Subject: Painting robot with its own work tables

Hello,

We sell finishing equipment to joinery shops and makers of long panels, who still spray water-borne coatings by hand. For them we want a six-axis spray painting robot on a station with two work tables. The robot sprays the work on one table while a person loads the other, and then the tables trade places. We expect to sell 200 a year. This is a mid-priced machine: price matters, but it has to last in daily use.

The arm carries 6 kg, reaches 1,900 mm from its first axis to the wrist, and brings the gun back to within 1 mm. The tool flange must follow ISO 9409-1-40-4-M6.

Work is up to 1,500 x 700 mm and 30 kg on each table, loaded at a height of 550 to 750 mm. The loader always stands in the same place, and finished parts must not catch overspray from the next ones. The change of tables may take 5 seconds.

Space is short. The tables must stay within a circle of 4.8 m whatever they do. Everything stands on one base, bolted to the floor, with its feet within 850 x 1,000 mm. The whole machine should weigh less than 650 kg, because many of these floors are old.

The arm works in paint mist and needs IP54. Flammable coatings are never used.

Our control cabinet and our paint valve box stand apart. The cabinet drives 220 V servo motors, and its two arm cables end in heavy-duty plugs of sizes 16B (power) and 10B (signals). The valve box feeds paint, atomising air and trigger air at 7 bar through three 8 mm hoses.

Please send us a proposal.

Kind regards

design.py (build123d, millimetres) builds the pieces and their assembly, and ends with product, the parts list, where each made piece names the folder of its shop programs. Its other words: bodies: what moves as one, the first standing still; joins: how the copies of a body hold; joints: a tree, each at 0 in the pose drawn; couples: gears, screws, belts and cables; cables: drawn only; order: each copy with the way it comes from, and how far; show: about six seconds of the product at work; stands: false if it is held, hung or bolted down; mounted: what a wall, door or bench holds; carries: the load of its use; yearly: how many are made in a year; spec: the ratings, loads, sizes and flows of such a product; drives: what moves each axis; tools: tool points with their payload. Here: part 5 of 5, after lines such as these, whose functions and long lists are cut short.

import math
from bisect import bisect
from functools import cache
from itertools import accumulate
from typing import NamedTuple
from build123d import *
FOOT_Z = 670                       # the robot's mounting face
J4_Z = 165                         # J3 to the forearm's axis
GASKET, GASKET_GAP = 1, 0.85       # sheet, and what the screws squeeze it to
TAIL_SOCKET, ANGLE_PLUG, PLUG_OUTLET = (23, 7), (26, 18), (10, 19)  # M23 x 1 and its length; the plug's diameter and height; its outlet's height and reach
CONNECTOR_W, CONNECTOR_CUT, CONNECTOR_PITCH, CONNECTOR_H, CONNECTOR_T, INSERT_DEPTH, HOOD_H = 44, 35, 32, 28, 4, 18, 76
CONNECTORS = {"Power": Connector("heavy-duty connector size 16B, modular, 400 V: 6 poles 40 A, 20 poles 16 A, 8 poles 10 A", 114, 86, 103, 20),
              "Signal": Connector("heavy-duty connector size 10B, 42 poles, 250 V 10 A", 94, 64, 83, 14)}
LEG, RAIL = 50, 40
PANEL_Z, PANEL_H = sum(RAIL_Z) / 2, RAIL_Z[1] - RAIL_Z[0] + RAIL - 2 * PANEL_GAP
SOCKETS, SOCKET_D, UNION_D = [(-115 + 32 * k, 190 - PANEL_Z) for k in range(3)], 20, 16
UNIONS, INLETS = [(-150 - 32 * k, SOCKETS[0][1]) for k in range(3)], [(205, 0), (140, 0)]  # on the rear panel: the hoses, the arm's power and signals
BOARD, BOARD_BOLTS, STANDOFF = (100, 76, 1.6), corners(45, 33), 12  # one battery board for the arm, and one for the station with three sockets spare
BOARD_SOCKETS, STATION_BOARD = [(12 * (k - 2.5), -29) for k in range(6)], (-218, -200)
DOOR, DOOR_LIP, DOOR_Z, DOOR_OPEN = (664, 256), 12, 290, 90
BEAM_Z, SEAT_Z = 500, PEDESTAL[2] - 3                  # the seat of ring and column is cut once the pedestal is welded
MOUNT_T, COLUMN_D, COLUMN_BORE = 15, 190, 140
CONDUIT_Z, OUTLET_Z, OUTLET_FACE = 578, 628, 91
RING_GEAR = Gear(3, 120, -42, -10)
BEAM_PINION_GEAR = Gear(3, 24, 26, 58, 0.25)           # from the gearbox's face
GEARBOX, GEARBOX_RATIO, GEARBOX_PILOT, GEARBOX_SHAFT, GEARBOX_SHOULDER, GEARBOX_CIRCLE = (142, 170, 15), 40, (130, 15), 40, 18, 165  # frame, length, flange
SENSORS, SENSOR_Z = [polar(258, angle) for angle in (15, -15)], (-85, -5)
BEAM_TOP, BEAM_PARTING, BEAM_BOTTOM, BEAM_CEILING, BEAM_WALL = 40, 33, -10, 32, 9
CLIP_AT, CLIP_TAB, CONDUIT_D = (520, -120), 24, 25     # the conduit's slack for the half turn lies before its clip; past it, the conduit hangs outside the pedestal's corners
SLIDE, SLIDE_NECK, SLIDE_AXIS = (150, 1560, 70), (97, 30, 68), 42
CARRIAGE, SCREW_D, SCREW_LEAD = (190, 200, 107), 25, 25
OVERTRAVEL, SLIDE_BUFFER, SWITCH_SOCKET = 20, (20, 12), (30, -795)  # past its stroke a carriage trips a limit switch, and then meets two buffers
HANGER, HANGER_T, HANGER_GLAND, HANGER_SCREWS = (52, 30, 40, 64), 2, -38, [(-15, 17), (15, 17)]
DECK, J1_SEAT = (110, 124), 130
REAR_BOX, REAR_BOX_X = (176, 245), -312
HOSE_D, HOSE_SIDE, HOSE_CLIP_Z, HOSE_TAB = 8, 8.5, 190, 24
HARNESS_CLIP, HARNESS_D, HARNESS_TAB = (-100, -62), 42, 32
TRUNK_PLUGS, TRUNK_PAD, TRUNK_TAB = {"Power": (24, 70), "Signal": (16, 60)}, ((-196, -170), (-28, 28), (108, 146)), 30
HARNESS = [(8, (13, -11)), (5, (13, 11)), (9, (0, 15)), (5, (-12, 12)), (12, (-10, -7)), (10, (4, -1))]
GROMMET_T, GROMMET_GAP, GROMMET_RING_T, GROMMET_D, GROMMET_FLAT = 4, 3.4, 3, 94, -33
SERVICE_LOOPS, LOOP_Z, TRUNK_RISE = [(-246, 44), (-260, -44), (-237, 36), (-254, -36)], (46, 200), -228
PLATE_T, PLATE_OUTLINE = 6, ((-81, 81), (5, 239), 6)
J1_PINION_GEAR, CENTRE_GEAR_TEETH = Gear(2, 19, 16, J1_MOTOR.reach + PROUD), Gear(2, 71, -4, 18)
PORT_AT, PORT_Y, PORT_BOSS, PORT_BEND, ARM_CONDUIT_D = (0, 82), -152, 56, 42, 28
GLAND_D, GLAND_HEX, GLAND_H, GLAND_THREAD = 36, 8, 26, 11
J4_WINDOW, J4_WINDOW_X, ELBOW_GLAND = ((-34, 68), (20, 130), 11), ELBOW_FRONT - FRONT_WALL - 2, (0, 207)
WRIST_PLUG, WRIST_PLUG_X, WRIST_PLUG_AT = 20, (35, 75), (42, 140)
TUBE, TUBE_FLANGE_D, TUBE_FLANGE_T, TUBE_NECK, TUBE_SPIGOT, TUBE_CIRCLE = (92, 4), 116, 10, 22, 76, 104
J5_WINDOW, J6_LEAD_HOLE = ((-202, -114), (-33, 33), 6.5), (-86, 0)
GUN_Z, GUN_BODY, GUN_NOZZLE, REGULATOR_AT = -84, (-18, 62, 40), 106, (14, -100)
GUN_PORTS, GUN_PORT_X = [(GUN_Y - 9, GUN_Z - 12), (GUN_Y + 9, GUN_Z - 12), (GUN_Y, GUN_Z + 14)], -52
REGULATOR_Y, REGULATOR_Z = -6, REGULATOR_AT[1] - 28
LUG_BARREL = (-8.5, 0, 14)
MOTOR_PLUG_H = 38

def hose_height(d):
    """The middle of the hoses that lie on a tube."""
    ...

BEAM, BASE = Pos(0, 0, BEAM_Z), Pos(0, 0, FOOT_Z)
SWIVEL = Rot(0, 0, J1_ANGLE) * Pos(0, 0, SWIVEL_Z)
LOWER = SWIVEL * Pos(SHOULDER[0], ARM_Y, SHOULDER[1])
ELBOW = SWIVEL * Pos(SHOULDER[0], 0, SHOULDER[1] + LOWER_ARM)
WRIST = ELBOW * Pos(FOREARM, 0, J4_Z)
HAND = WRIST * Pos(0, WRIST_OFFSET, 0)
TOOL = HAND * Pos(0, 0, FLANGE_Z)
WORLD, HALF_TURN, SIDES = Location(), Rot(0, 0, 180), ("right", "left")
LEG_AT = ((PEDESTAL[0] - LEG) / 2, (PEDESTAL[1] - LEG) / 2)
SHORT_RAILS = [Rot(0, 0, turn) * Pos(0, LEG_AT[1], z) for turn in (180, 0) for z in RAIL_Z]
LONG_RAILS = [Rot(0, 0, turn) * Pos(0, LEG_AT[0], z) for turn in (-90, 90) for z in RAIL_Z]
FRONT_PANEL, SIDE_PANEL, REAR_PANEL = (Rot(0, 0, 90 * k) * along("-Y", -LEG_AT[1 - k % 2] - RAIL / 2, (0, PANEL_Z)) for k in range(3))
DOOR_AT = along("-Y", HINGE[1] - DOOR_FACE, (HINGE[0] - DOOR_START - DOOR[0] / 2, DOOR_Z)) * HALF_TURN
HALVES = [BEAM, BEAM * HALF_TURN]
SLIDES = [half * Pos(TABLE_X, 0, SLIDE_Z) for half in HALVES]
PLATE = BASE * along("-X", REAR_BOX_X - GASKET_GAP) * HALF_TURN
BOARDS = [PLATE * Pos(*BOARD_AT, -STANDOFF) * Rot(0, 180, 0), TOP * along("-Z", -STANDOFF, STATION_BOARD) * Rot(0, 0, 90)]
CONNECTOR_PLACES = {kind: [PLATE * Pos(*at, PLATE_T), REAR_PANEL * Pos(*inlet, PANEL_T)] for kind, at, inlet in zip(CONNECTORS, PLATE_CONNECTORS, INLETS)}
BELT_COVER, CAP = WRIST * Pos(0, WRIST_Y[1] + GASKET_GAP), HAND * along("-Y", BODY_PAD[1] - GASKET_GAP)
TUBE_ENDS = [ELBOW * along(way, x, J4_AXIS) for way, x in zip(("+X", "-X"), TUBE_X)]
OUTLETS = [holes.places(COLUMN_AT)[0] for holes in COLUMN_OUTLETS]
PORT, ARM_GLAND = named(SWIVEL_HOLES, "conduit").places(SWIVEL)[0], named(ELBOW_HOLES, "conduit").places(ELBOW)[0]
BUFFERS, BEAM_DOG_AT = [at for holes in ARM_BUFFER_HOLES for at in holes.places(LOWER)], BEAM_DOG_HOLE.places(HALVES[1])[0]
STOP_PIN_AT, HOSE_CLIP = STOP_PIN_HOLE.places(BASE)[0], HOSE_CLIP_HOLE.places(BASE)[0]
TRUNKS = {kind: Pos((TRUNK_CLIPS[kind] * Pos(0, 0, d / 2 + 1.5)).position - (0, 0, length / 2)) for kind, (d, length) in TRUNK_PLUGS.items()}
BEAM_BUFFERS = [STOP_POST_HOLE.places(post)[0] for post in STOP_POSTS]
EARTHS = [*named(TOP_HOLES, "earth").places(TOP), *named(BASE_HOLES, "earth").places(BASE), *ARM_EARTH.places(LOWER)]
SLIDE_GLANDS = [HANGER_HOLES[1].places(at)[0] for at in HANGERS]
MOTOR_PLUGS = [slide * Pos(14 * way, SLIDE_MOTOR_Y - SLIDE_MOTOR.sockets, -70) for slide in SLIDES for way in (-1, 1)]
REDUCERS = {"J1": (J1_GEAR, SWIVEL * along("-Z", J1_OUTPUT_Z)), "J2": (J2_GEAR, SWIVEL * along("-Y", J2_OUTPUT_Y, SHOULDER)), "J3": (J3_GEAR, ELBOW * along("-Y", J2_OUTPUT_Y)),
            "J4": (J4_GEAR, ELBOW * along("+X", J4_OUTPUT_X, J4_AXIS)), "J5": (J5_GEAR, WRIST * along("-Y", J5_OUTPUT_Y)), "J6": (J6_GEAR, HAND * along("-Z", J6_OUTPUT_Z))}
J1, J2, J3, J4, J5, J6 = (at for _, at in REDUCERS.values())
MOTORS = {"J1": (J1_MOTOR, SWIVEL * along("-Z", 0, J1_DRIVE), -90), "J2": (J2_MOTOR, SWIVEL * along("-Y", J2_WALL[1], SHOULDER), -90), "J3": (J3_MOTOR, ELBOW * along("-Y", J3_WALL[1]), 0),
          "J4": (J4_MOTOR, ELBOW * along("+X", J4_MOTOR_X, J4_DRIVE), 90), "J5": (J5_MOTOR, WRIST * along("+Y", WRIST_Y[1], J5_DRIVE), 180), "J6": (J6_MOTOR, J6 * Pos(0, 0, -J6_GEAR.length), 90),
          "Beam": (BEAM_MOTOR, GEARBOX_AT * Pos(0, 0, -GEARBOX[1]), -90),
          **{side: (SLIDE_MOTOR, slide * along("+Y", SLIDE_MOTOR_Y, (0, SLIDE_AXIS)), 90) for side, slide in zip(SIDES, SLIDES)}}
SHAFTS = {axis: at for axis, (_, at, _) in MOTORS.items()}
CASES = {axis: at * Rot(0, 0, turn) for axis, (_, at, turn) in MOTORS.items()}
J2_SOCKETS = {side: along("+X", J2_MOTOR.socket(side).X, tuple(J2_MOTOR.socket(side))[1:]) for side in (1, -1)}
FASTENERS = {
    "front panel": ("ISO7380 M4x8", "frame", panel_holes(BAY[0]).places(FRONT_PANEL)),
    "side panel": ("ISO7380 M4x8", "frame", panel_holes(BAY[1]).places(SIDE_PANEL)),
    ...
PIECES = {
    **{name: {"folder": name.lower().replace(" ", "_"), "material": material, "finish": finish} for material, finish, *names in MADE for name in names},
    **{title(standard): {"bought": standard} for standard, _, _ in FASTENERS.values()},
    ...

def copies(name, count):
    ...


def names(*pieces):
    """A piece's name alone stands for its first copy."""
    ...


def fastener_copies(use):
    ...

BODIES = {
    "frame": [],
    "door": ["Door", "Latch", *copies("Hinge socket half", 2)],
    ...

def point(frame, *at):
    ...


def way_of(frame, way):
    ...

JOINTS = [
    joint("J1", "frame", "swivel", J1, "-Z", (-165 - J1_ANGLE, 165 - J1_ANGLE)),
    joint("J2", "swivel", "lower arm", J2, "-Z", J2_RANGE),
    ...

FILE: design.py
def reduction(axis, follower, sign):
    return {"follows": f"{axis} {follower}", "drive": axis, "ratio": sign * REDUCERS[axis][0].ratio, "between": names(f"{axis} reducer input", f"{axis} reducer output"), "unit": True}


COUPLES = [
    reduction("J1", "input", -1), reduction("J2", "rotor", 1), reduction("J3", "rotor", -1), reduction("J4", "input", -1), reduction("J5", "input", -1), reduction("J6", "rotor", -1),
    {"follows": "J1 rotor", "drive": "J1 input", "ratio": -CENTRE_GEAR_TEETH.teeth / J1_PINION_GEAR.teeth, "between": names("J1 pinion", "J1 centre gear")},
    *({"follows": f"{axis} rotor", "drive": f"{axis} input", "between": [f"Motor pulley-{k}", f"Driven pulley-{k}"], "belt": f"{axis} belt-1"} for k, axis in enumerate(("J4", "J5"), 1)),
    {"follows": "beam pinion", "drive": "beam", "ratio": -RING_GEAR.teeth / BEAM_PINION_GEAR.teeth, "between": names("Beam pinion", "Slewing ring outer")},
    {"follows": "beam rotor", "drive": "beam pinion", "ratio": GEARBOX_RATIO, "between": names("Beam gearbox input", "Beam gearbox output"), "unit": True},
    *({"follows": f"{side} screw", "drive": f"{side} table", "ratio": -360 / SCREW_LEAD, "between": [f"Slide ball screw-{k}", f"Slide carriage-{k}"], "unit": True} for k, side in enumerate(SIDES, 1)),
]
# Joint, motor, copy, rated and peak at the joint, speed. The hollow reducers of J4 and J5 take 0.9 and 0.5 N m of their motors' torque to turn.
# J4's bearing has 142 N m of tilt at rest, and 490 at most when the brakes fall in or a drive gives its peak
DRIVES = [("J1", "J1", 1, 460, 1200, 148), ("J2", "J2", 1, 740, 1900, 148), ("J3", "J3", 1, 230, 690, 148), ("J4", "J4", 1, 60, 175, 225), ("J5", "J5", 1, 60, 175, 225),
          ("J6", "J6", 1, 11, 33, 360), ("beam", "Beam", 1, 800, 1800, 60), ("right table", "Slide", 1, 280, 850, 500), ("left table", "Slide", 2, 280, 850, 500)]
JOINS = [
    *([f"Foot plate-{k}", f"Leg-{k}", "weld"] for k in range(1, 5)),
    *([f"{rail}-{k + level}", f"Leg-{leg}", "weld"] for rail, k, legs in (("Short rail", 1, (1, 3)), ("Short rail", 3, (2, 4)), ("Long rail", 1, (3, 4)), ("Long rail", 3, (1, 2))) for level in (0, 1) for leg in legs),
    *([cross, f"Short rail-{k}", "weld"] for cross in copies("Cross rail", 2) for k in (2, 4)),
    *(["Top plate-1", name, "weld"] for name in (*copies("Leg", 4), *copies("Cross rail", 2), *copies("Stop post", 2), "Gear guard-1")),
    *([f"Hinge {half} half-{k}", other, "weld"] for k in (1, 2) for half, other in (("pin", "Leg-1"), ("socket", "Door-1"))),
    ["Latch keeper-1", "Leg-2", "weld"],
    *([f"Beam plate-{k}", f"Beam half-{k}", "weld"] for k in (1, 2)),
    *([flange, "Forearm tube-1", "weld"] for flange in copies("Tube flange", 2)),
    *([tie, "Forearm tube-1", "tie"] for tie in copies("Cable tie", 2)),
    # The dowels are a light drive fit, m6 in H7, and lie shut in between blind holes
    *([pin, *names(piece), "press"] for use, piece in (
        ("column dowels", "Top plate"), ("mount dowels", "Mounting plate"), ("ring dowels", "Slewing ring outer"), ("right slide dowels", "Beam half-1"), ("left slide dowels", "Beam half-2"),
        ("base dowels", "Mounting plate"), ("swivel dowels", "Turntable"), ("J2 pin", "J2 reducer output"), ("J3 pin", "J3 reducer output"), ("J4 dowels", "Elbow"),
        ("forearm pin", "J4 output flange"), ("wrist pin", "Wrist housing"), ("tool pin", "Tool flange")) for pin in fastener_copies(use)),
    *([*names(*pair), "press"] for pair in (("J1 seal", "Turntable"), ("J4 seal", "J4 housing"), ("J5 seal", "Wrist housing"), ("J6 seal", "Nose cone"),
                                            ("Tail bearing inner", "J5 reducer input"), ("Wiper ring", "Column"), ("Hatch plug", "Top plate"), ("Stop sleeve", "J1 stop pin"))),
    ["J1 stop pin-1", "Base-1", "glue"],  # a retaining compound, which also keeps water out of the socket
    *([strip, "Beam half-1", "glue"] for strip in copies("Seam strip", 2)),
    ["Hose tie-1", "Conduit bend-1", "tie"],
    *([f"{kind} trunk clip-1", f"{kind} trunk plug-1", "clamp"] for kind in TRUNK_PLUGS),
]


# ---- Order of assembly
def put(frame, way, travel, *pieces):
    return {"put": names(*pieces), "from": way_of(frame, way), "travel": travel}


def first(*pieces):
    return {"put": names(*pieces)}


def laid(how, *pieces):
    return {"put": names(*pieces), "in_place": how}


def fasten(*uses):
    return [put(FASTENERS[use][2][0], "+Z", int(FASTENERS[use][0].partition("x")[2]) + 10, *fastener_copies(use)) for use in uses]


def fasten_singly(use):
    """Screws that stand round a neck."""
    return [{**fasten(use)[0], "put": [name]} for name in fastener_copies(use)]


def group(name, *steps):
    return {"group": name, "steps": list(steps)}


def reducer(axis):
    return f"{axis} reducer", f"{axis} reducer input", f"{axis} reducer output"


def motor(axis, k=1):
    return f"{axis} motor-{k}", f"{axis} rotor-{k}"


def cycloidal_drive(axis, *plugs):
    """The reducer and the motor of J2 or J3, from the two sides of their wall."""
    at = REDUCERS[axis][1]
    return [put(at, "+Z", 120, f"@{axis} reducer"), *fasten(f"{axis} reducer", f"{axis} pin", f"{axis} plugs"), put(at, "-Z", 130, f"{axis} motor O-ring"), put(at, "-Z", 260, *motor(axis)),
            *fasten(f"{axis} motor"), put(at, "-Z", 110, f"{axis} cover gasket"), *plugs, put(at, "-Z", 130, f"{axis} motor cover"), *fasten(f"{axis} cover")]


def belt_drive(axis, k):
    """The belt goes on before the disc that keeps it: on J4 the motor's pulley then goes into its loop, on J5 that pulley is there first."""
    at = REDUCERS[axis][1]
    belt, drive = [put(at, "-Z", 40, f"{axis} belt"), put(at, "-Z", 30, f"Pulley disc-{k}"), *fasten(f"{axis} pulley")], [put(at, "-Z", 185, f"@{axis} motor")]
    return [put(at, "-Z", 50, f"Driven pulley-{k}"), *(belt + drive + [put(at, "-Z", 20, *copies("Nut bar", 2))] if axis == "J4" else drive + belt), *fasten(f"{axis} plate")]


ORDER = [
    first(*copies("Foot plate", 4)), put(WORLD, "+Z", 20, *copies("Leg", 4)),
    *(put(rails[k], "+Y", 60, f"{name}-{k + 1}", f"{name}-{k + 2}") for name, rails in (("Short rail", SHORT_RAILS), ("Long rail", LONG_RAILS)) for k in (0, 2)),
    put(WORLD, "+Z", 50, *copies("Cross rail", 2)), put(WORLD, "+Z", 20, "Top plate"), put(WORLD, "+Z", 20, "Gear guard", *copies("Stop post", 2)),
    put(WORLD, "-X", 30, "Latch keeper", *copies("Hinge pin half", 2), *copies("Hinge socket half", 2)), put(DOOR_AT, "-Z", 30, "Door"), put(DOOR_AT, "+Z", 30, "Latch", "Latch cam"), *fasten("latch"),
    put(WORLD, "-Z", 20, "Earth lug-1"), *fasten("pedestal earth"), *(put(at, "+Z", 20, name) for at, name in zip(BEAM_BUFFERS, copies("Beam buffer", 2))),
    {"put": names("Beam gearbox", "Beam gearbox input", "Beam gearbox output"), "path": [[0, 0, -104], [0, 260, 0]]}, *fasten("gearbox"), put(WORLD, "-Z", 60, *motor("Beam")), *fasten("Beam motor"),
    put(WORLD, "+Z", 60, "Beam pinion"), put(WORLD, "+Z", 10, "Beam end washer"), *fasten("beam pinion", "column dowels"),
    # The ring's dowels are pressed in on the bench, with the anvil under the outer ring, so that the balls carry nothing
    group("slewing ring", first("Slewing ring outer", "Slewing ring inner"), *fasten("ring dowels")),
    put(WORLD, "+Z", 70, "@slewing ring"), *fasten("inner ring"), put(WORLD, "+Z", 70, "Column"), *fasten("column foot"),
    put(WORLD, "-Z", 100, *copies("Beam sensor", 2)), put(WORLD, "-Z", 30, *copies("Sensor nut", 2)), put(WORLD, "-Z", 30, "Grease nipple", "Hatch plug", *copies("Board post", 8)[4:]),
    put(WORLD, "-Z", 10, "Battery board-2"), *fasten("station board"),
    group("right half", first("Beam half-1"), put(WORLD, "-Z", 10, "Beam plate-1"), *fasten("right flag", "right slide dowels"), put(WORLD, "-X", 10, *copies("Seam strip", 2))),
    group("left half", first("Beam half-2"), put(WORLD, "-Z", 10, "Beam plate-2"), *fasten("left flag", "left slide dowels"), put(WORLD, "-Z", 20, "Beam dog"), *fasten("beam dog")),
    *(put(WORLD, "+Z", 210, f"@{side} half") for side in SIDES), *fasten("beam"), put(WORLD, "+Z", 120, "Wiper ring"),
    *(put(at, "+Z", 30, name) for at, name in zip(OUTLETS, (*copies("Column gland", 2), "Power gland", "Signal gland", "Hose bush"))),
    put(WORLD, "+Z", 10, *copies("Conduit clip", 2)), *fasten("clips"),
    group("mounting plate", first("Mounting plate"), *fasten("mount dowels", "base dowels")), put(WORLD, "+Z", 20, "@mounting plate"), *fasten("mounting plate"),
    *(put(WORLD, "+Z", 20, f"Slide body-{k}", f"Slide ball screw-{k}", f"Slide carriage-{k}") for k in (1, 2)), *fasten("slides"),
    *(step for k, side in enumerate(SIDES, 1) for step in (put(SHAFTS[side], "-Z", 40, *motor("Slide", k)), *fasten(f"{side} motor"), put(WORLD, "+Z", 80, f"Slide motor cover-{k}"),
                                                         *fasten(f"{side} cover +X", f"{side} cover -X"), put(WORLD, "+Z", 20, f"Table-{k}"), *fasten(f"{side} table"))),
    *(group(f"{side} bracket", first(f"Conduit bracket-{k}"), put(WORLD, "-Z", 20, f"Slide gland-{k}"), put(WORLD, "+Z", 20, f"Gland nut-{k}")) for k, side in enumerate(SIDES, 1)),
    *(put(WORLD, "-Z", 30, f"@{side} bracket") for side in SIDES), *fasten("conduit brackets"), put(WORLD, "-Z", 20, *copies("Slide motor plug", 4)),
    group("front panel", first("Front panel"), put(FRONT_PANEL, "+Z", 30, *copies("Panel socket", 3)), put(FRONT_PANEL, "-Z", 30, *copies("Socket nut", 3))),
    group("rear panel", first("Rear panel"), put(REAR_PANEL, "+Z", 30, *copies("Hose union", 3), "Power connector-2", "Signal connector-2"), *fasten("inlets"),
          put(REAR_PANEL, "-Z", 30, *copies("Union nut", 3), *copies("Inlet nut", 8))),
    put(FRONT_PANEL, "+Z", 40, "@front panel"), put(REAR_PANEL, "+Z", 40, "@rear panel"), *fasten("front panel", "rear panel"),
    put(SIDE_PANEL, "+Z", 20, "Side panel"), *fasten("side panel"),

    *(group(f"{axis} reducer", first(*reducer(axis)), put(REDUCERS[axis][1], "-Z", 60, f"{axis} reducer O-ring")) for axis in ("J1", "J2", "J3")),
    group("J1 gear", first("@J1 reducer"), put(WORLD, "+Z", 20, "J1 centre gear"), *fasten("J1 centre gear")),
    group("J1 drive", first(*motor("J1")), put(WORLD, "-Z", 50, "J1 pinion"), put(WORLD, "-Z", 10, "J1 end washer"), *fasten("J1 pinion")),
    group("base", first("Base"), *fasten("deck plugs", "drain plug"), put(WORLD, "+Z", 120, "Deck O-ring"), put(WORLD, "-Z", 120, "Sleeve O-ring"), put(WORLD, "-Z", 120, "Harness clip"),
          *fasten("harness clip"), put(WORLD, "+Z", 120, "J1 stop pin"), put(WORLD, "+Z", 80, "Stop sleeve")),

    # Swivel on turntable, base on mounting plate and J4 housing on elbow are bedded in liquid gasket, which isn't a piece here
    group("swivel", first("Turntable"), put(WORLD, "+Z", 20, "J1 seal", "J1 motor O-ring"), put(WORLD, "+Z", 10, "Harness grommet"), put(WORLD, "+Z", 10, "Grommet ring"), *fasten("grommet", "swivel dowels"),
          put(WORLD, "-Z", 80, "@J1 gear"), *fasten("J1 reducer"), put(WORLD, "+Z", 200, "Swivel"), *fasten("swivel"),
          put(WORLD, "-Z", 140, "@base"), *fasten("J1 output"), put(WORLD, "-Z", 280, "J1 sleeve"), *fasten("J1 sleeve"), put(WORLD, "-Z", 120, "Earth lug-2"), *fasten("base earth")),
    put(WORLD, "+Z", 30, "@swivel"), *fasten_singly("base"), put(WORLD, "+Z", 260, "@J1 drive"), *fasten("J1 motor", "J1 plug"),
    group("connector plate", first("Connector plate"), put(PLATE, "+Z", 30, "Power connector", "Signal connector"), *fasten("connectors"), put(PLATE, "-Z", 10, *copies("Board post", 4)),
          put(PLATE, "-Z", 10, "Battery board"), *fasten("arm board")),
    *(group(f"{kind} trunk", first(f"{kind} trunk plug"), put(WORLD, "+Z", 50, f"{kind} trunk clip")) for kind in TRUNK_PLUGS),
    *(put(PLATE, "+Z", 130, f"@{kind} trunk") for kind in TRUNK_PLUGS), *fasten("trunk clips"), put(PLATE, "+Z", 10, "Connector gasket"),
    put(PLATE, "+Z", 50, "@connector plate"), *fasten("connector plate"), put(PLATE, "+Z", 30, "Power hood", "Signal hood"),
    *cycloidal_drive("J2", put(CASES["J2"], "+X", 15, *copies("J2 motor plug", 2))),
    put(PORT, "+Z", 20, "Conduit bend"), put(WORLD, "+Z", 10, "Lid gasket"), put(WORLD, "+Z", 10, "Swivel lid"), *fasten("lid"),
    group("lower arm", first("Lower arm"), *(put(at, "+Z", 20, name) for at, name in zip(BUFFERS, copies("Buffer", len(BUFFERS)))), put(LOWER, "-Y", 60, "Earth lug-3"), *fasten("arm earth")),
    put(J2, "+Z", 80, "@lower arm"), put(J2, "+Z", 50, *copies("Washer M10", 12)), *fasten("J2 output"),
    *(group(f"{axis} motor", first(*motor(axis)), put(SHAFTS[axis], "+Z", 40, f"Motor plate-{k}"), *fasten(f"{axis} motor"), put(SHAFTS[axis], "+Z", 40, f"Motor pulley-{k}"), *fasten(f"{axis} set screw"))
      for k, axis in enumerate(("J4", "J5"), 1)),
    group("J4 flange", first("J4 output flange"), put(J4, "-Z", 10, "Output O-ring-1", "Wrist sleeve-1"), *fasten("J4 sleeve", "forearm pin")),
    # To change J4's belt, the wrist's plug is drawn, and the J4 housing comes off the elbow with the forearm
    group("J4", first("J4 housing"), put(J4, "+Z", 80, *reducer("J4")), *fasten("J4 reducer"), put(J4, "+Z", 30, "J4 seal"), *belt_drive("J4", 1), put(J4, "+Z", 160, "@J4 flange"), *fasten("J4 output")),
    group("elbow", first("Elbow"), *cycloidal_drive("J3"), put(ARM_GLAND, "+Z", 20, "Arm gland"), *fasten("J4 dowels"), put(J4, "+Z", 175, "@J4"), *fasten("J4 case")),
    put(J3, "-Z", 60, "@elbow"), put(J3, "+Z", 50, *copies("Washer M8", 12)), *fasten("J3 output"),
    group("forearm", first("Forearm tube"), *(put(TUBE_ENDS[k], "-Z", 20, f"{piece}-{k + 1}") for piece in ("Tube flange", "Forearm O-ring") for k in (0, 1))),
    put(J4, "+Z", 20, "@forearm"), *fasten_singly("forearm"),
    group("J6", first(*reducer("J6")), put(J6, "-Z", 40, *motor("J6")), *fasten("J6 motor"), put(J6, "+Z", 20, "Tool flange"), *fasten("J6 output")),
    group("nose", first("Nose cone"), put(J6, "+Z", 20, "J6 seal")),
    group("wrist body", first("Wrist body"), put(J5, "-Z", 10, "Output O-ring-2", "Wrist sleeve-2"), *fasten("J5 sleeve"), put(J6, "+Z", 10, "J6 O-ring")),
    # The tail bearing is pressed on by its inner ring, while the hollow shaft stands on a tubular anvil that reaches through the output
    group("J5 reducer", first(*reducer("J5")), put(J5, "-Z", 30, "Tail bearing outer", "Tail bearing inner")),
    group("wrist", first("Wrist housing"), *fasten("wrist pin"), put(J5, "+Z", 140, "@J5 reducer"), *fasten("J5 reducer"), put(J5, "+Z", 30, "J5 seal"),
          *belt_drive("J5", 2), put(J5, "+Z", 160, "@wrist body"), *fasten("J5 output"), put(J6, "+Z", 140, "@J6"), put(J6, "+Z", 70, "@nose"), *fasten("nose cone"),
          put(CAP, "+Z", 10, "Cap gasket"), put(CAP, "+Z", 10, "Wrist cap"), *fasten("wrist cap"), put(J5, "-Z", 50, "Belt cover gasket"), put(J5, "-Z", 50, "Belt cover"), *fasten("belt cover")),
    # The wrist comes with its leads and their plug, which is drawn through the tube and J4's sleeve, and mated before the elbow is closed
    put(J4, "+Z", 20, "@wrist"), *fasten_singly("wrist housing"), put(J3, "-Z", 70, "Wrist plug"), put(J3, "-Z", 10, "Elbow gasket"), put(J3, "-Z", 10, "Elbow cover"), *fasten("elbow cover"),
    *fasten("tool pin"), put(J6, "+Z", 20, "Gun bracket"), *fasten("bracket"), put(TOOL, "+Y", 20, "Spray gun"), *fasten("gun"),
    put(TOOL, "-Y", 20, "Paint regulator"), *fasten("regulator"), put(HOSE_CLIP, "+Z", 20, "Hose clip"), *fasten("hose clip"), laid("tied", *copies("Cable tie", 2), "Hose tie"),
]


# ---- Cables and hoses
def via(body, frame, *points):
    return [(body, point(frame, *at)) for at in points]


def plug(axis, side, body, straight):
    """The last run of a lead, into a motor's power (+1) or encoder (-1) socket."""
    mouth = MOTORS[axis][0].socket(side)
    return via(body, CASES[axis], mouth + (straight, 0, 0), mouth)


def cable(d, finish, through):
    return {"d": d, "finish": finish, "through": [[body, list(at), list(way.normalized())] for body, at, way in through]}


def lead(d, *stations, finish="black rubber", bend=6):
    """A lead in straight runs from station to station, with its corners rounded to so many diameters."""
    bodies, points = zip(*stations)
    runs = [b - a for a, b in zip(points, points[1:])]
    turns = [0, *(math.tan(math.radians(a.get_angle(b)) / 2) for a, b in zip(runs, runs[1:])), 0]
    room = [run.length / max(s + t, 1e-6) for run, s, t in zip(runs, turns, turns[1:])]
    through = [(bodies[0], points[0], runs[0])]
    for k in range(1, len(points)):
        back = turns[k] * min(bend * d, *room[k - 1:k + 1])
        for way, run in zip((-1, 1), runs[k - 1:k + 1]):
            at = points[k] + run.normalized() * back * way
            through += [(bodies[k], at, run)] * ((at - through[-1][1]).length > 1)
    return cable(d, finish, through)


def side_by_side(stations, across, shift):
    """The same way, moved square to itself toward across."""
    points = [at for _, at in stations]
    ways = [(b - a).normalized() for a, b in zip(points[:1] + points, points[1:] + points[-1:])]
    return [(body, at + (across - way * across.dot(way)).normalized() * shift) for (body, at), way in zip(stations, ways)]


def in_bundle(points, offset):
    """The way of one lead in a bundle that runs through those points; offset is its place at the first."""
    points, offset = [Vector(p) for p in points], Vector(offset)
    ways = [(b - a).normalized() for a, b in zip(points, points[1:])]
    out = []
    for at, before, after in zip(points, ways[:1] + ways, ways + ways[-1:]):
        mitre = (before + after).normalized()
        out.append(at + offset - before * (offset.dot(mitre) / before.dot(mitre)))
        offset -= mitre * 2 * offset.dot(mitre)
    return out


def base_leads(k, y, z, *stations):
    """From a base connector in a service loop, a trunk by its plug; then through the clip, round the drum, up the J1 sleeve and through the grommet."""
    (d, at), (low, high) = HARNESS[k], LOOP_Z
    rise = lambda x, top: via("frame", BASE, (CONNECTOR_BACK, y, z), (x, y, z), (x, y, top))
    onward = [*via("frame", BASE, *in_bundle(HARNESS_LOOP, (*at, 0))[::-1]), *via("swivel", SWIVEL, (*at, -30), (*at, GROMMET_GAP)), *stations]
    if k < len(SERVICE_LOOPS):
        down = SERVICE_LOOPS[k]
        return [lead(d, *rise(down[0], high), *via("frame", BASE, (*down, high), (*down, low)), *onward)]
    kind, top = list(TRUNKS)[k - len(SERVICE_LOOPS)], high + 14 * (k % 2)
    above = TRUNKS[kind].position.Z - FOOT_Z
    return [lead(d, *rise(TRUNK_RISE, top), *via("frame", TRUNKS[kind], (0, 0, top - above), (0, 0, TRUNK_PLUGS[kind][1]))),
            lead(d, *via("frame", TRUNKS[kind], (0, 0, 0), (0, 0, low - above)), *onward[1:])]


def j2_plug(side):
    """Up to the J2 motor, back along its side, and into the angled plug on its tail."""
    height, reach = PLUG_OUTLET
    return via("swivel", CASES["J2"] * J2_SOCKETS[side], (0, 125, 80), (0, 125, height), (0, reach, height))


def rising(k, z):
    """Where a lead of the harness turns aside in the swivel."""
    return via("swivel", SWIVEL, (*HARNESS[k][1], z))


def elbow_lead(d, y, z, *stations):
    return lead(d, *via("elbow", ELBOW, (-7, y, ELBOW_GLAND[1] + z)), *stations)


def wrist_leads(d, y, z, *stations):
    """From the elbow's gland in a loop by the wrist's plug, and then through the J4 sleeve and the tube."""
    (rear, front), pin = WRIST_PLUG_X, (WRIST_PLUG_AT[0] + y, WRIST_PLUG_AT[1] + z)
    return [elbow_lead(d, y, z, *via("elbow", ELBOW, (front + 25, y, ELBOW_GLAND[1] + z), (front + 25, *pin), (front, *pin))),
            lead(d, *via("elbow", ELBOW, (rear, *pin), (rear - 27, *pin), (rear - 27, y, J4_Z + z), (front, y, J4_Z + z)), *via("forearm", ELBOW, (400, y, J4_Z + z)), *stations)]


def j6_leads(side):
    """Over the J5 motor, between the belt's strands, back through the J5 sleeve and round the J6 motor."""
    z, x, round_motor = 2.6 * side, J6_LEAD_HOLE[0], -32 * side
    return wrist_leads(4, 3 * side, 3, *via("forearm", WRIST, (-260, 3 * side, 3), (-195, 3 * side, 42), (-112, 3 * side, 42), (x, 16 + 3 * side, z), (x, 104, z), (0, 104, z), (0, 40, z)),
                       *via("wrist", WRIST, (0, -20, z)), *via("wrist", HAND, (0, 24.5, z), (round_motor, 24.5, z), (round_motor, -41.8, 0)), *plug("J6", side, "wrist", 13))


def slide_feed(k):
    """From a panel socket up the column to its gland."""
    x, way = SOCKETS[k][0], (1, -1)[k]
    return lead(12, *via("frame", WORLD, (x, PANEL_BACK, SOCKET_Z), (x, -150, SOCKET_Z), (34 * way, -14, 290), (34 * way, -14, 440), (34 * way, 0, CONDUIT_Z), (GLAND_SEAT * way, 0, CONDUIT_Z)))


def slide_leads(k):
    """From the conduit's gland: power and encoder, each in a drip loop to its plug, and the switches."""
    y, z, front = HANGER_GLAND - SLIDE[1] / 2, -HANGER[2] - GLAND_HEX, -SLIDE[1] / 2 - HANGER[3] - 30
    out = [lead(4, *via("beam", SLIDES[k], (0, y + 4, z), (0, y + 4, -14), (*SWITCH_SOCKET, -14), (*SWITCH_SOCKET, 0)))]
    for way, at in zip((-1, 1), MOTOR_PLUGS[2 * k:]):
        out += [lead(5, *via("beam", SLIDES[k], (3 * way, y - 2, z), (3 * way, y - 2, -8), (14 * way, front, -8), (14 * way, front, -90)), *via("beam", at, (0, 0, -20), (0, 0, 0))),
                lead(5, *via("beam", at, (0, 0, MOTOR_PLUG_H), (0, 0, MOTOR_PLUG_H + 8)), *plug(SIDES[k], -way, "beam", 8))]
    return out


def slide_conduit(k, fixed, slack, hanging):
    """From the column's gland in a slack loop to the beam's clip, over the beam's edge, and in a hanging loop to the gland under the slide's motor."""
    return lead(CONDUIT_D, *via("frame", WORLD, *fixed), *via("beam", WORLD, *slack), *via("beam", HALVES[k], *((CLIP_AT[0], CLIP_AT[1] + y, LYING - BEAM_Z) for y in (110, 10, -10, -110))),
                *via("beam", WORLD, *hanging), *via("beam", SLIDE_GLANDS[k], (0, 0, 110), (0, 0, GLAND_HEX)), bend=10)


def arm_feed(kind, outlet, loop, inside):
    """From the rear panel up the column, out of its gland above the beam, and in a loop under the robot's foot to a hood on the base."""
    (hood, inlet), d = CONNECTOR_PLACES[kind], CONNECTORS[kind].cable
    return lead(d, *via("frame", inlet, (0, 0, -INSERT_DEPTH), (0, 0, -260)), *via("frame", WORLD, (*inside, 340), (*inside, OUTLET_Z)), *via("frame", outlet, (0, 0, COLUMN_BORE / 2 - OUTLET_FACE), (0, 0, GLAND_H)),
                *via("frame", WORLD, *((x, y, OUTLET_Z) for x, y in loop)), *via("frame", hood, (0, 0, HOOD_H + 62), (0, 0, HOOD_H - 18)))


def battery_lead(board, k, *stations):
    x, y = BOARD_SOCKETS[k]
    return lead(3, *via("frame", board, (x, y, BOARD[2] + 2), (x, y, 36)), *stations)


def hose(k, *stations):
    """From a rear union up the column and the drum to its clip, in a hanging loop that J1 draws round the swivel, through the lower arm and along the forearm."""
    x, shift, across = -UNIONS[k][0], (k - 1) * HOSE_SIDE, Vector(way_of(SWIVEL, "+Y"))
    return lead(HOSE_D, *via("frame", WORLD, (x, UNION_BACK, SOCKET_Z), (x, 280, SOCKET_Z), (90 + shift, 60, SOCKET_Z), (shift, -38, SOCKET_Z + 40), (shift, -38, OUTLET_Z), (shift, -66, OUTLET_Z),
                             (shift, -215, OUTLET_Z), (HOSE_TAB / 2 + shift, -215, 715)),
                *via("frame", HOSE_CLIP, *((HOSE_TAB + shift, y, HOSE_D / 2 + 2) for y in (-80, 46))), *side_by_side(HOSE_LOOP, Vector(way_of(HOSE_LOOP_AT, "+Y")), shift),
                *side_by_side(HOSES_UP, Vector(way_of(SWIVEL, "+X")), shift), *side_by_side(HOSES_TIED, across, shift), *side_by_side(HOSE_BOW, across - Vector(0, 0, 1), shift),
                *side_by_side(HOSES_ALONG, across, shift), *stations, finish="#d9dcc0 plastic", bend=25)


def conduit_tie(frame, body, d=2):
    """A thin tie round the arm's conduit and the three hoses on its back."""
    r, top = (ARM_CONDUIT_D + d) / 2, hose_height(ARM_CONDUIT_D) + (HOSE_D + d) / 2
    return lead(d, *via(body, frame, (0, top), (r, top), (r, -r), (-r, -r), (-r, top), (-d, top)), finish="white plastic", bend=7)


def earth_lead(lug, *stations, body="frame"):
    return lead(4, *stations, *via(body, lug, Vector(LUG_BARREL) + (0, 0, 22), LUG_BARREL), finish=EARTH_WIRE)


def gun_port(k, straight):
    return via("tool", TOOL, (GUN_PORT_X - straight, *GUN_PORTS[k]), (GUN_PORT_X, *GUN_PORTS[k]))


SOCKET_Z, PANEL_BACK, GLAND_SEAT = SOCKETS[0][1] + PANEL_Z, 12 - LEG_AT[1] - RAIL / 2, OUTLET_FACE + GLAND_HEX
UNION_BACK, HOSE_Z = -PANEL_BACK - 2.5, hose_height(TUBE[0])
CONNECTOR_BACK, EARTH_WIRE = REAR_BOX_X - GASKET_GAP - PLATE_T + INSERT_DEPTH, "#8fb52a plastic"
LYING = BEAM_Z + BEAM_TOP + 14     # a conduit on the beam
CLIPPED = (*HARNESS_CLIP, DECK[0] - HARNESS_D / 2 - 2)
HARNESS_LOOP = [(0, 0, DECK[0]), (0, 0, 28), (125, 20, 28), (104, -108, 45), (CLIPPED[0], -118, CLIPPED[2]), CLIPPED, (CLIPPED[0], 0, CLIPPED[2]), (-160, 0, 66)]
RISER = (PORT_AT[0], PORT_Y - GLAND_HEX - PORT_BEND)
CUFF_Z = PORT_AT[1] + PORT_BEND
ELBOW_LOOP = [Vector(-135, -135, 100), Vector(-135, -20, ELBOW_GLAND[1])]  # the conduit behind the elbow; the hoses are tied to its back
LOOP_TIE = ELBOW * Plane(sum(ELBOW_LOOP, Vector()) / 2, (ELBOW_LOOP[1] - ELBOW_LOOP[0]).cross(Vector(1, 0, 0)), ELBOW_LOOP[1] - ELBOW_LOOP[0]).location
# 730 mm of hose hang between the clip and the swivel's tie, and the ends of J1's travel take 650; their weight draws the loop back, 150 above the beam
HOSE_LOOP_AT, HOSE_BEND = Pos(point(HOSE_CLIP, HOSE_TAB, 46, HOSE_D / 2 + 2)) * Rot(0, 0, -55), 40
HOSE_LOOP = via("frame", HOSE_LOOP_AT, (2 * HOSE_BEND, 0, 0), (2 * HOSE_BEND, 0, -205), (4 * HOSE_BEND, 0, -205), (4 * HOSE_BEND, 0, -70))
HOSES_UP = [*via("swivel", SWIVEL, *((RISER[0], RISER[1] - hose_height(GLAND_D), CUFF_Z + z) for z in (-40, 9, 45)), (122, -260, 243)),
            *via("lower arm", LOWER, (-16, -112, 105), (-42, -62, 170), (-50, -60, 260), (-52, -60, 450), (-34, -60, 650), (-22, -62, 730), (-25, -108, 800))]
HOSES_TIED = [*via("lower arm", LOWER, (-70, -105, 860)), *via("elbow", LOOP_TIE, *((0, hose_height(ARM_CONDUIT_D), z) for z in (-85, 0, 85)))]
# Behind the elbow the hoses bow out to its far side; J4 draws this slack round the forearm
HOSE_BOW = via("elbow", ELBOW, (-150, 110, 280), (-35, 110, 245), (10, -5, 258), (100, -5, 258))
HOSES_ALONG = [*via("elbow", ELBOW, (205, 0, 258), (255, 0, J4_Z + 70)),
               *via("forearm", ELBOW, (278, 0, J4_Z + HOSE_Z), (582, 0, J4_Z + HOSE_Z), (618, -25, J4_Z + 56), (662, -72, J4_Z + 5), (645, -80, 70), (562, -85, -85), (635, -85, -215))]
REGULATOR_PORT = (REGULATOR_AT[0] + 10, REGULATOR_Y + 12, REGULATOR_Z)
# Supply rails, from the control cabinet, which stands apart. Its stop button opens the drives' mains contactor and drops every brake.
#   Drives, 220 V three-phase, one for each motor behind its own breaker, rated / peak A: J1 7.6 / 23, J2 11 / 30, J3 4.2 / 13, J4 3.6 / 11, J5 2.8 / 8.5, J6 1 / 3, beam 7.6 / 23, slides 2.8 / 8.5 each.
#   Brakes, 24 V 6 A, one output for each, in the motor's power lead with its earth. Encoders, 5 V 2 A from their drives; 3.6 V when these are off, from one battery board in the base and one in the pedestal.
#   The arm: the cabinet's two cables end at the rear panel; two feeds go up the column and loop to the hoods on the base. J1 and J2 have the 40 A poles, J3 to J6 and the brakes those of 16 and 10 A.
#   J1 and J2: leads of their own from the base's connectors. J3 to J6: two trunks from plugs in the rear box to the swivel's port, the arm's conduit, then leads from the elbow's gland,
#   those of J5 and J6 by the wrist's plug. Base harness, arm harness (with its conduit, bend and gland) and wrist harness are each made and tested on the bench, and drawn in with their plugs on.
#   Beam motor, and the two beam sensors (24 V, each to an input of the controller): third panel socket. Slides, with their limit and home switches: first and second socket, the column's glands, the beam's conduits.
#   Earth: wires to a screw in the top plate, in the base and in the lower arm. The other links and the slides have the earth cores of their motors, the tables their slides' brushes,
#   and gun and regulator the conductive paint hose, whose union is wired to the top plate.
#   Paint, atomising air and trigger air, 7 bar: three hoses from the rear unions; their valves are in the paint supply's valve box, which stands apart.
CABLES = [
    earth_lead(EARTHS[0], *via("frame", WORLD, (SOCKETS[2][0], PANEL_BACK, SOCKET_Z - 6), (SOCKETS[2][0], -300, SOCKET_Z - 6))),
    earth_lead(EARTHS[0], *via("frame", WORLD, (-UNIONS[0][0], UNION_BACK, SOCKET_Z + 7), (-UNIONS[0][0], 320, SOCKET_Z + 7), (100, -100, 330))),
    earth_lead(EARTHS[1], *via("frame", BASE, (CONNECTOR_BACK, -36, 116), (-265, -36, 116), (-190, 34, 76), (-110, 34, 76))),
    # The lower arm's wire lies in a loop round J2's axis, which the joint winds and unwinds
    earth_lead(EARTHS[2], *via("swivel", SWIVEL, (RISER[0] + 12, RISER[1], CUFF_Z), (RISER[0] + 12, RISER[1], 170), (80, -178, 205)),
               *via("lower arm", LOWER, (15, -58, -50), (54, -50, -8), (38, -54, 42)), body="lower arm"),
    arm_feed("Power", OUTLETS[2], [(-200, 0), (-300, -32), (CONNECTOR_BACK - INSERT_DEPTH - HOOD_H - 62, -32)], (-8, 0)),
    arm_feed("Signal", OUTLETS[3], [(0, 165), (-170, 165), (-330, 32), (CONNECTOR_BACK - INSERT_DEPTH - HOOD_H - 62, 32)], (0, 24)),
    *base_leads(0, -24, 100, *rising(0, 36), *via("swivel", SWIVEL, (34, 40, 62), (-6, 106, 130)), *plug("J1", 1, "swivel", 34)),
    *base_leads(1, 24, 84, *rising(1, 26), *via("swivel", SWIVEL, (14, 60, 40), (-20, 116, 100)), *plug("J1", -1, "swivel", 44)),
    *base_leads(2, -38, 84, *rising(2, 90), *j2_plug(1)),
    *base_leads(3, 38, 84, *rising(3, 70), *j2_plug(-1)),
    *(item for k, y, x in ((4, -28, -5.5), (5, 28, 6)) for item in
      base_leads(k, y, 70, *rising(k, PORT_AT[1]), *via("swivel", SWIVEL, (RISER[0] + x, -90, PORT_AT[1]), (RISER[0] + x, RISER[1], PORT_AT[1]), (RISER[0] + x, RISER[1], CUFF_Z)))),
    *(battery_lead(BOARDS[0], k, *via("frame", CONNECTOR_PLACES["Signal"][0], (4 * (2.5 - k), 22, -54), (4 * (2.5 - k), 22, -INSERT_DEPTH))) for k in range(6)),
    *(battery_lead(BOARDS[1], k, *via("frame", WORLD, (x - 6, -320, SOCKET_Z), (x - 6, PANEL_BACK, SOCKET_Z))) for k, (x, _) in enumerate(SOCKETS)),
    # The arm's conduit slides in the lower arm; its bow at the shoulder and its loop behind the elbow are the slack of J2 and J3
    lead(ARM_CONDUIT_D, *via("swivel", SWIVEL, (*RISER, CUFF_Z), (*RISER, 185), (125, -235, 255)), *via("lower arm", LOWER, (-32, -78, 112), (-75, -48, 210), (-86, -48, 450), (-64, -48, 660), (-36, -56, 745), (-30, -85, 850)),
         *via("elbow", ELBOW, ELBOW_LOOP[0], sum(ELBOW_LOOP, Vector()) / 2, ELBOW_LOOP[1], (-50, *ELBOW_GLAND), (-7, *ELBOW_GLAND))),
    *(elbow_lead(5, 8, 3 * side, *via("elbow", ELBOW, (30, 8, ELBOW_GLAND[1] + 3 * side), (72, 56, 168), (90 + 4 * side, 62, 110), (90 + 4 * side, 62, 40)), *plug("J3", side, "elbow", 36 + 4 * side)) for side in (-1, 1)),
    *(elbow_lead(5, 3 * side, -8.5, *via("elbow", ELBOW, (22, 3 * side, ELBOW_GLAND[1] - 8.5)), *plug("J4", side, "elbow", 50)) for side in (-1, 1)),
    *(item for side in (-1, 1) for item in (*wrist_leads(5, 3 * side, -3, *via("forearm", WRIST, (-280, 3 * side, -3)), *plug("J5", side, "forearm", 40)), *j6_leads(side))),
    slide_feed(0), slide_feed(1),
    *(lead(d, *via("frame", WORLD, (SOCKETS[2][0] + 3 * side, PANEL_BACK, SOCKET_Z), (SOCKETS[2][0] + 3 * side, -200, SOCKET_Z)), *plug("Beam", side, "frame", 110)) for d, side in ((8, 1), (5, -1))),
    *(lead(4, *via("frame", WORLD, (SOCKETS[2][0], PANEL_BACK, SOCKET_Z + 4), (SOCKETS[2][0], -260, SOCKET_Z + 4), (*at, 300), (*at, BEAM_Z + SENSOR_Z[0]))) for at in SENSORS),
    slide_conduit(0, [(GLAND_SEAT, 0, CONDUIT_Z), (175, 0, CONDUIT_Z)], [(245, 130, 600), (430, 75, LYING), (780, 165, LYING), (780, -10, LYING)],
                  [(478, -350, 470), (515, -460, 270), (700, -630, 175), (1010, -810, 160), (1165, -850, 250)]),
    slide_conduit(1, [(-GLAND_SEAT, 0, CONDUIT_Z), (-215, 0, CONDUIT_Z), (-215, -150, 592)], [(10, -330, 572), (45, -560, 492), (-190, -560, 492), (-215, -280, 575), (-340, -60, 566), (-400, 10, LYING)],
                  [(-690, 330, 300), (-950, 580, 165), (-1165, 790, 220)]),
    *slide_leads(0), *slide_leads(1), conduit_tie(LOOP_TIE, "elbow"),
    hose(0, *via("tool", TOOL, (-190, 0, -215), (-70, *REGULATOR_PORT[1:]), (REGULATOR_PORT[0] - 30, *REGULATOR_PORT[1:]))),
    hose(1, *via("tool", TOOL, (-190, 25, -210)), *gun_port(0, 45)),
    hose(2, *via("tool", TOOL, (-195, 40, -200)), *gun_port(2, 45)),
    lead(6, *via("tool", TOOL, (*REGULATOR_PORT[:2], REGULATOR_Z - 26), (*REGULATOR_PORT[:2], REGULATOR_Z - 48), (GUN_PORT_X - 22, GUN_PORTS[1][0], REGULATOR_Z - 48)), *gun_port(1, 22), finish="#d9dcc0 plastic"),
]


product = {
    "name": "Six-axis spray painting robot on a swinging two-table station",
    "yearly": 200,
    "pieces": PIECES,
    "bodies": {body: names(*pieces) + [name for use, (_, owner, _) in FASTENERS.items() if owner == body for name in fastener_copies(use)] for body, pieces in BODIES.items()},
    "joins": JOINS,
    "joints": JOINTS,
    "couples": COUPLES,
    "drives": [{"joint": name, "by": list(motor(axis, k)), "rated": rated, "peak": peak, "speed": speed, "brake": True} for name, axis, k, rated, peak, speed in DRIVES],
    "tools": [{"on": "Tool flange-1", "at": list(TOOL.position), "payload_kg": 6}],
    "carries": [{"on": [table], "newtons": 300} for table in copies("Table", 2)],
    "cables": CABLES,
    "order": ORDER,
    "show": [
        {"move": {"J1": -25, "J2": 25, "J3": 20, "J5": -135, "J6": 180, "door": -DOOR_OPEN}, "seconds": 1.2},
        {"move": {"J1": 10, "J4": 20, "right table": 300, "latch": 90}, "seconds": 1},
        {"move": {"J1": -25, "J2": 40, "J3": -5, "J4": -20, "J5": -125, "right table": -300}, "seconds": 1},
        {"move": {"J1": 0, "J2": 0, "J3": 0, "J4": 0, "J5": 0, "J6": 0, "right table": 0}, "seconds": 1.2},
        {"move": {"beam": 180, "left table": -300}, "seconds": 3},
    ],
    "stands": False,
    "mounted": copies("Foot plate", 4),
    # The IP number is the arm's: the pedestal and the slides' motor covers are open below, and the motors in them are sealed as sold
    "spec": {"grams": 500000, "volts": 220, "ip": 54, "mates": [["Tool flange-1", "PCD 40"]]},
}
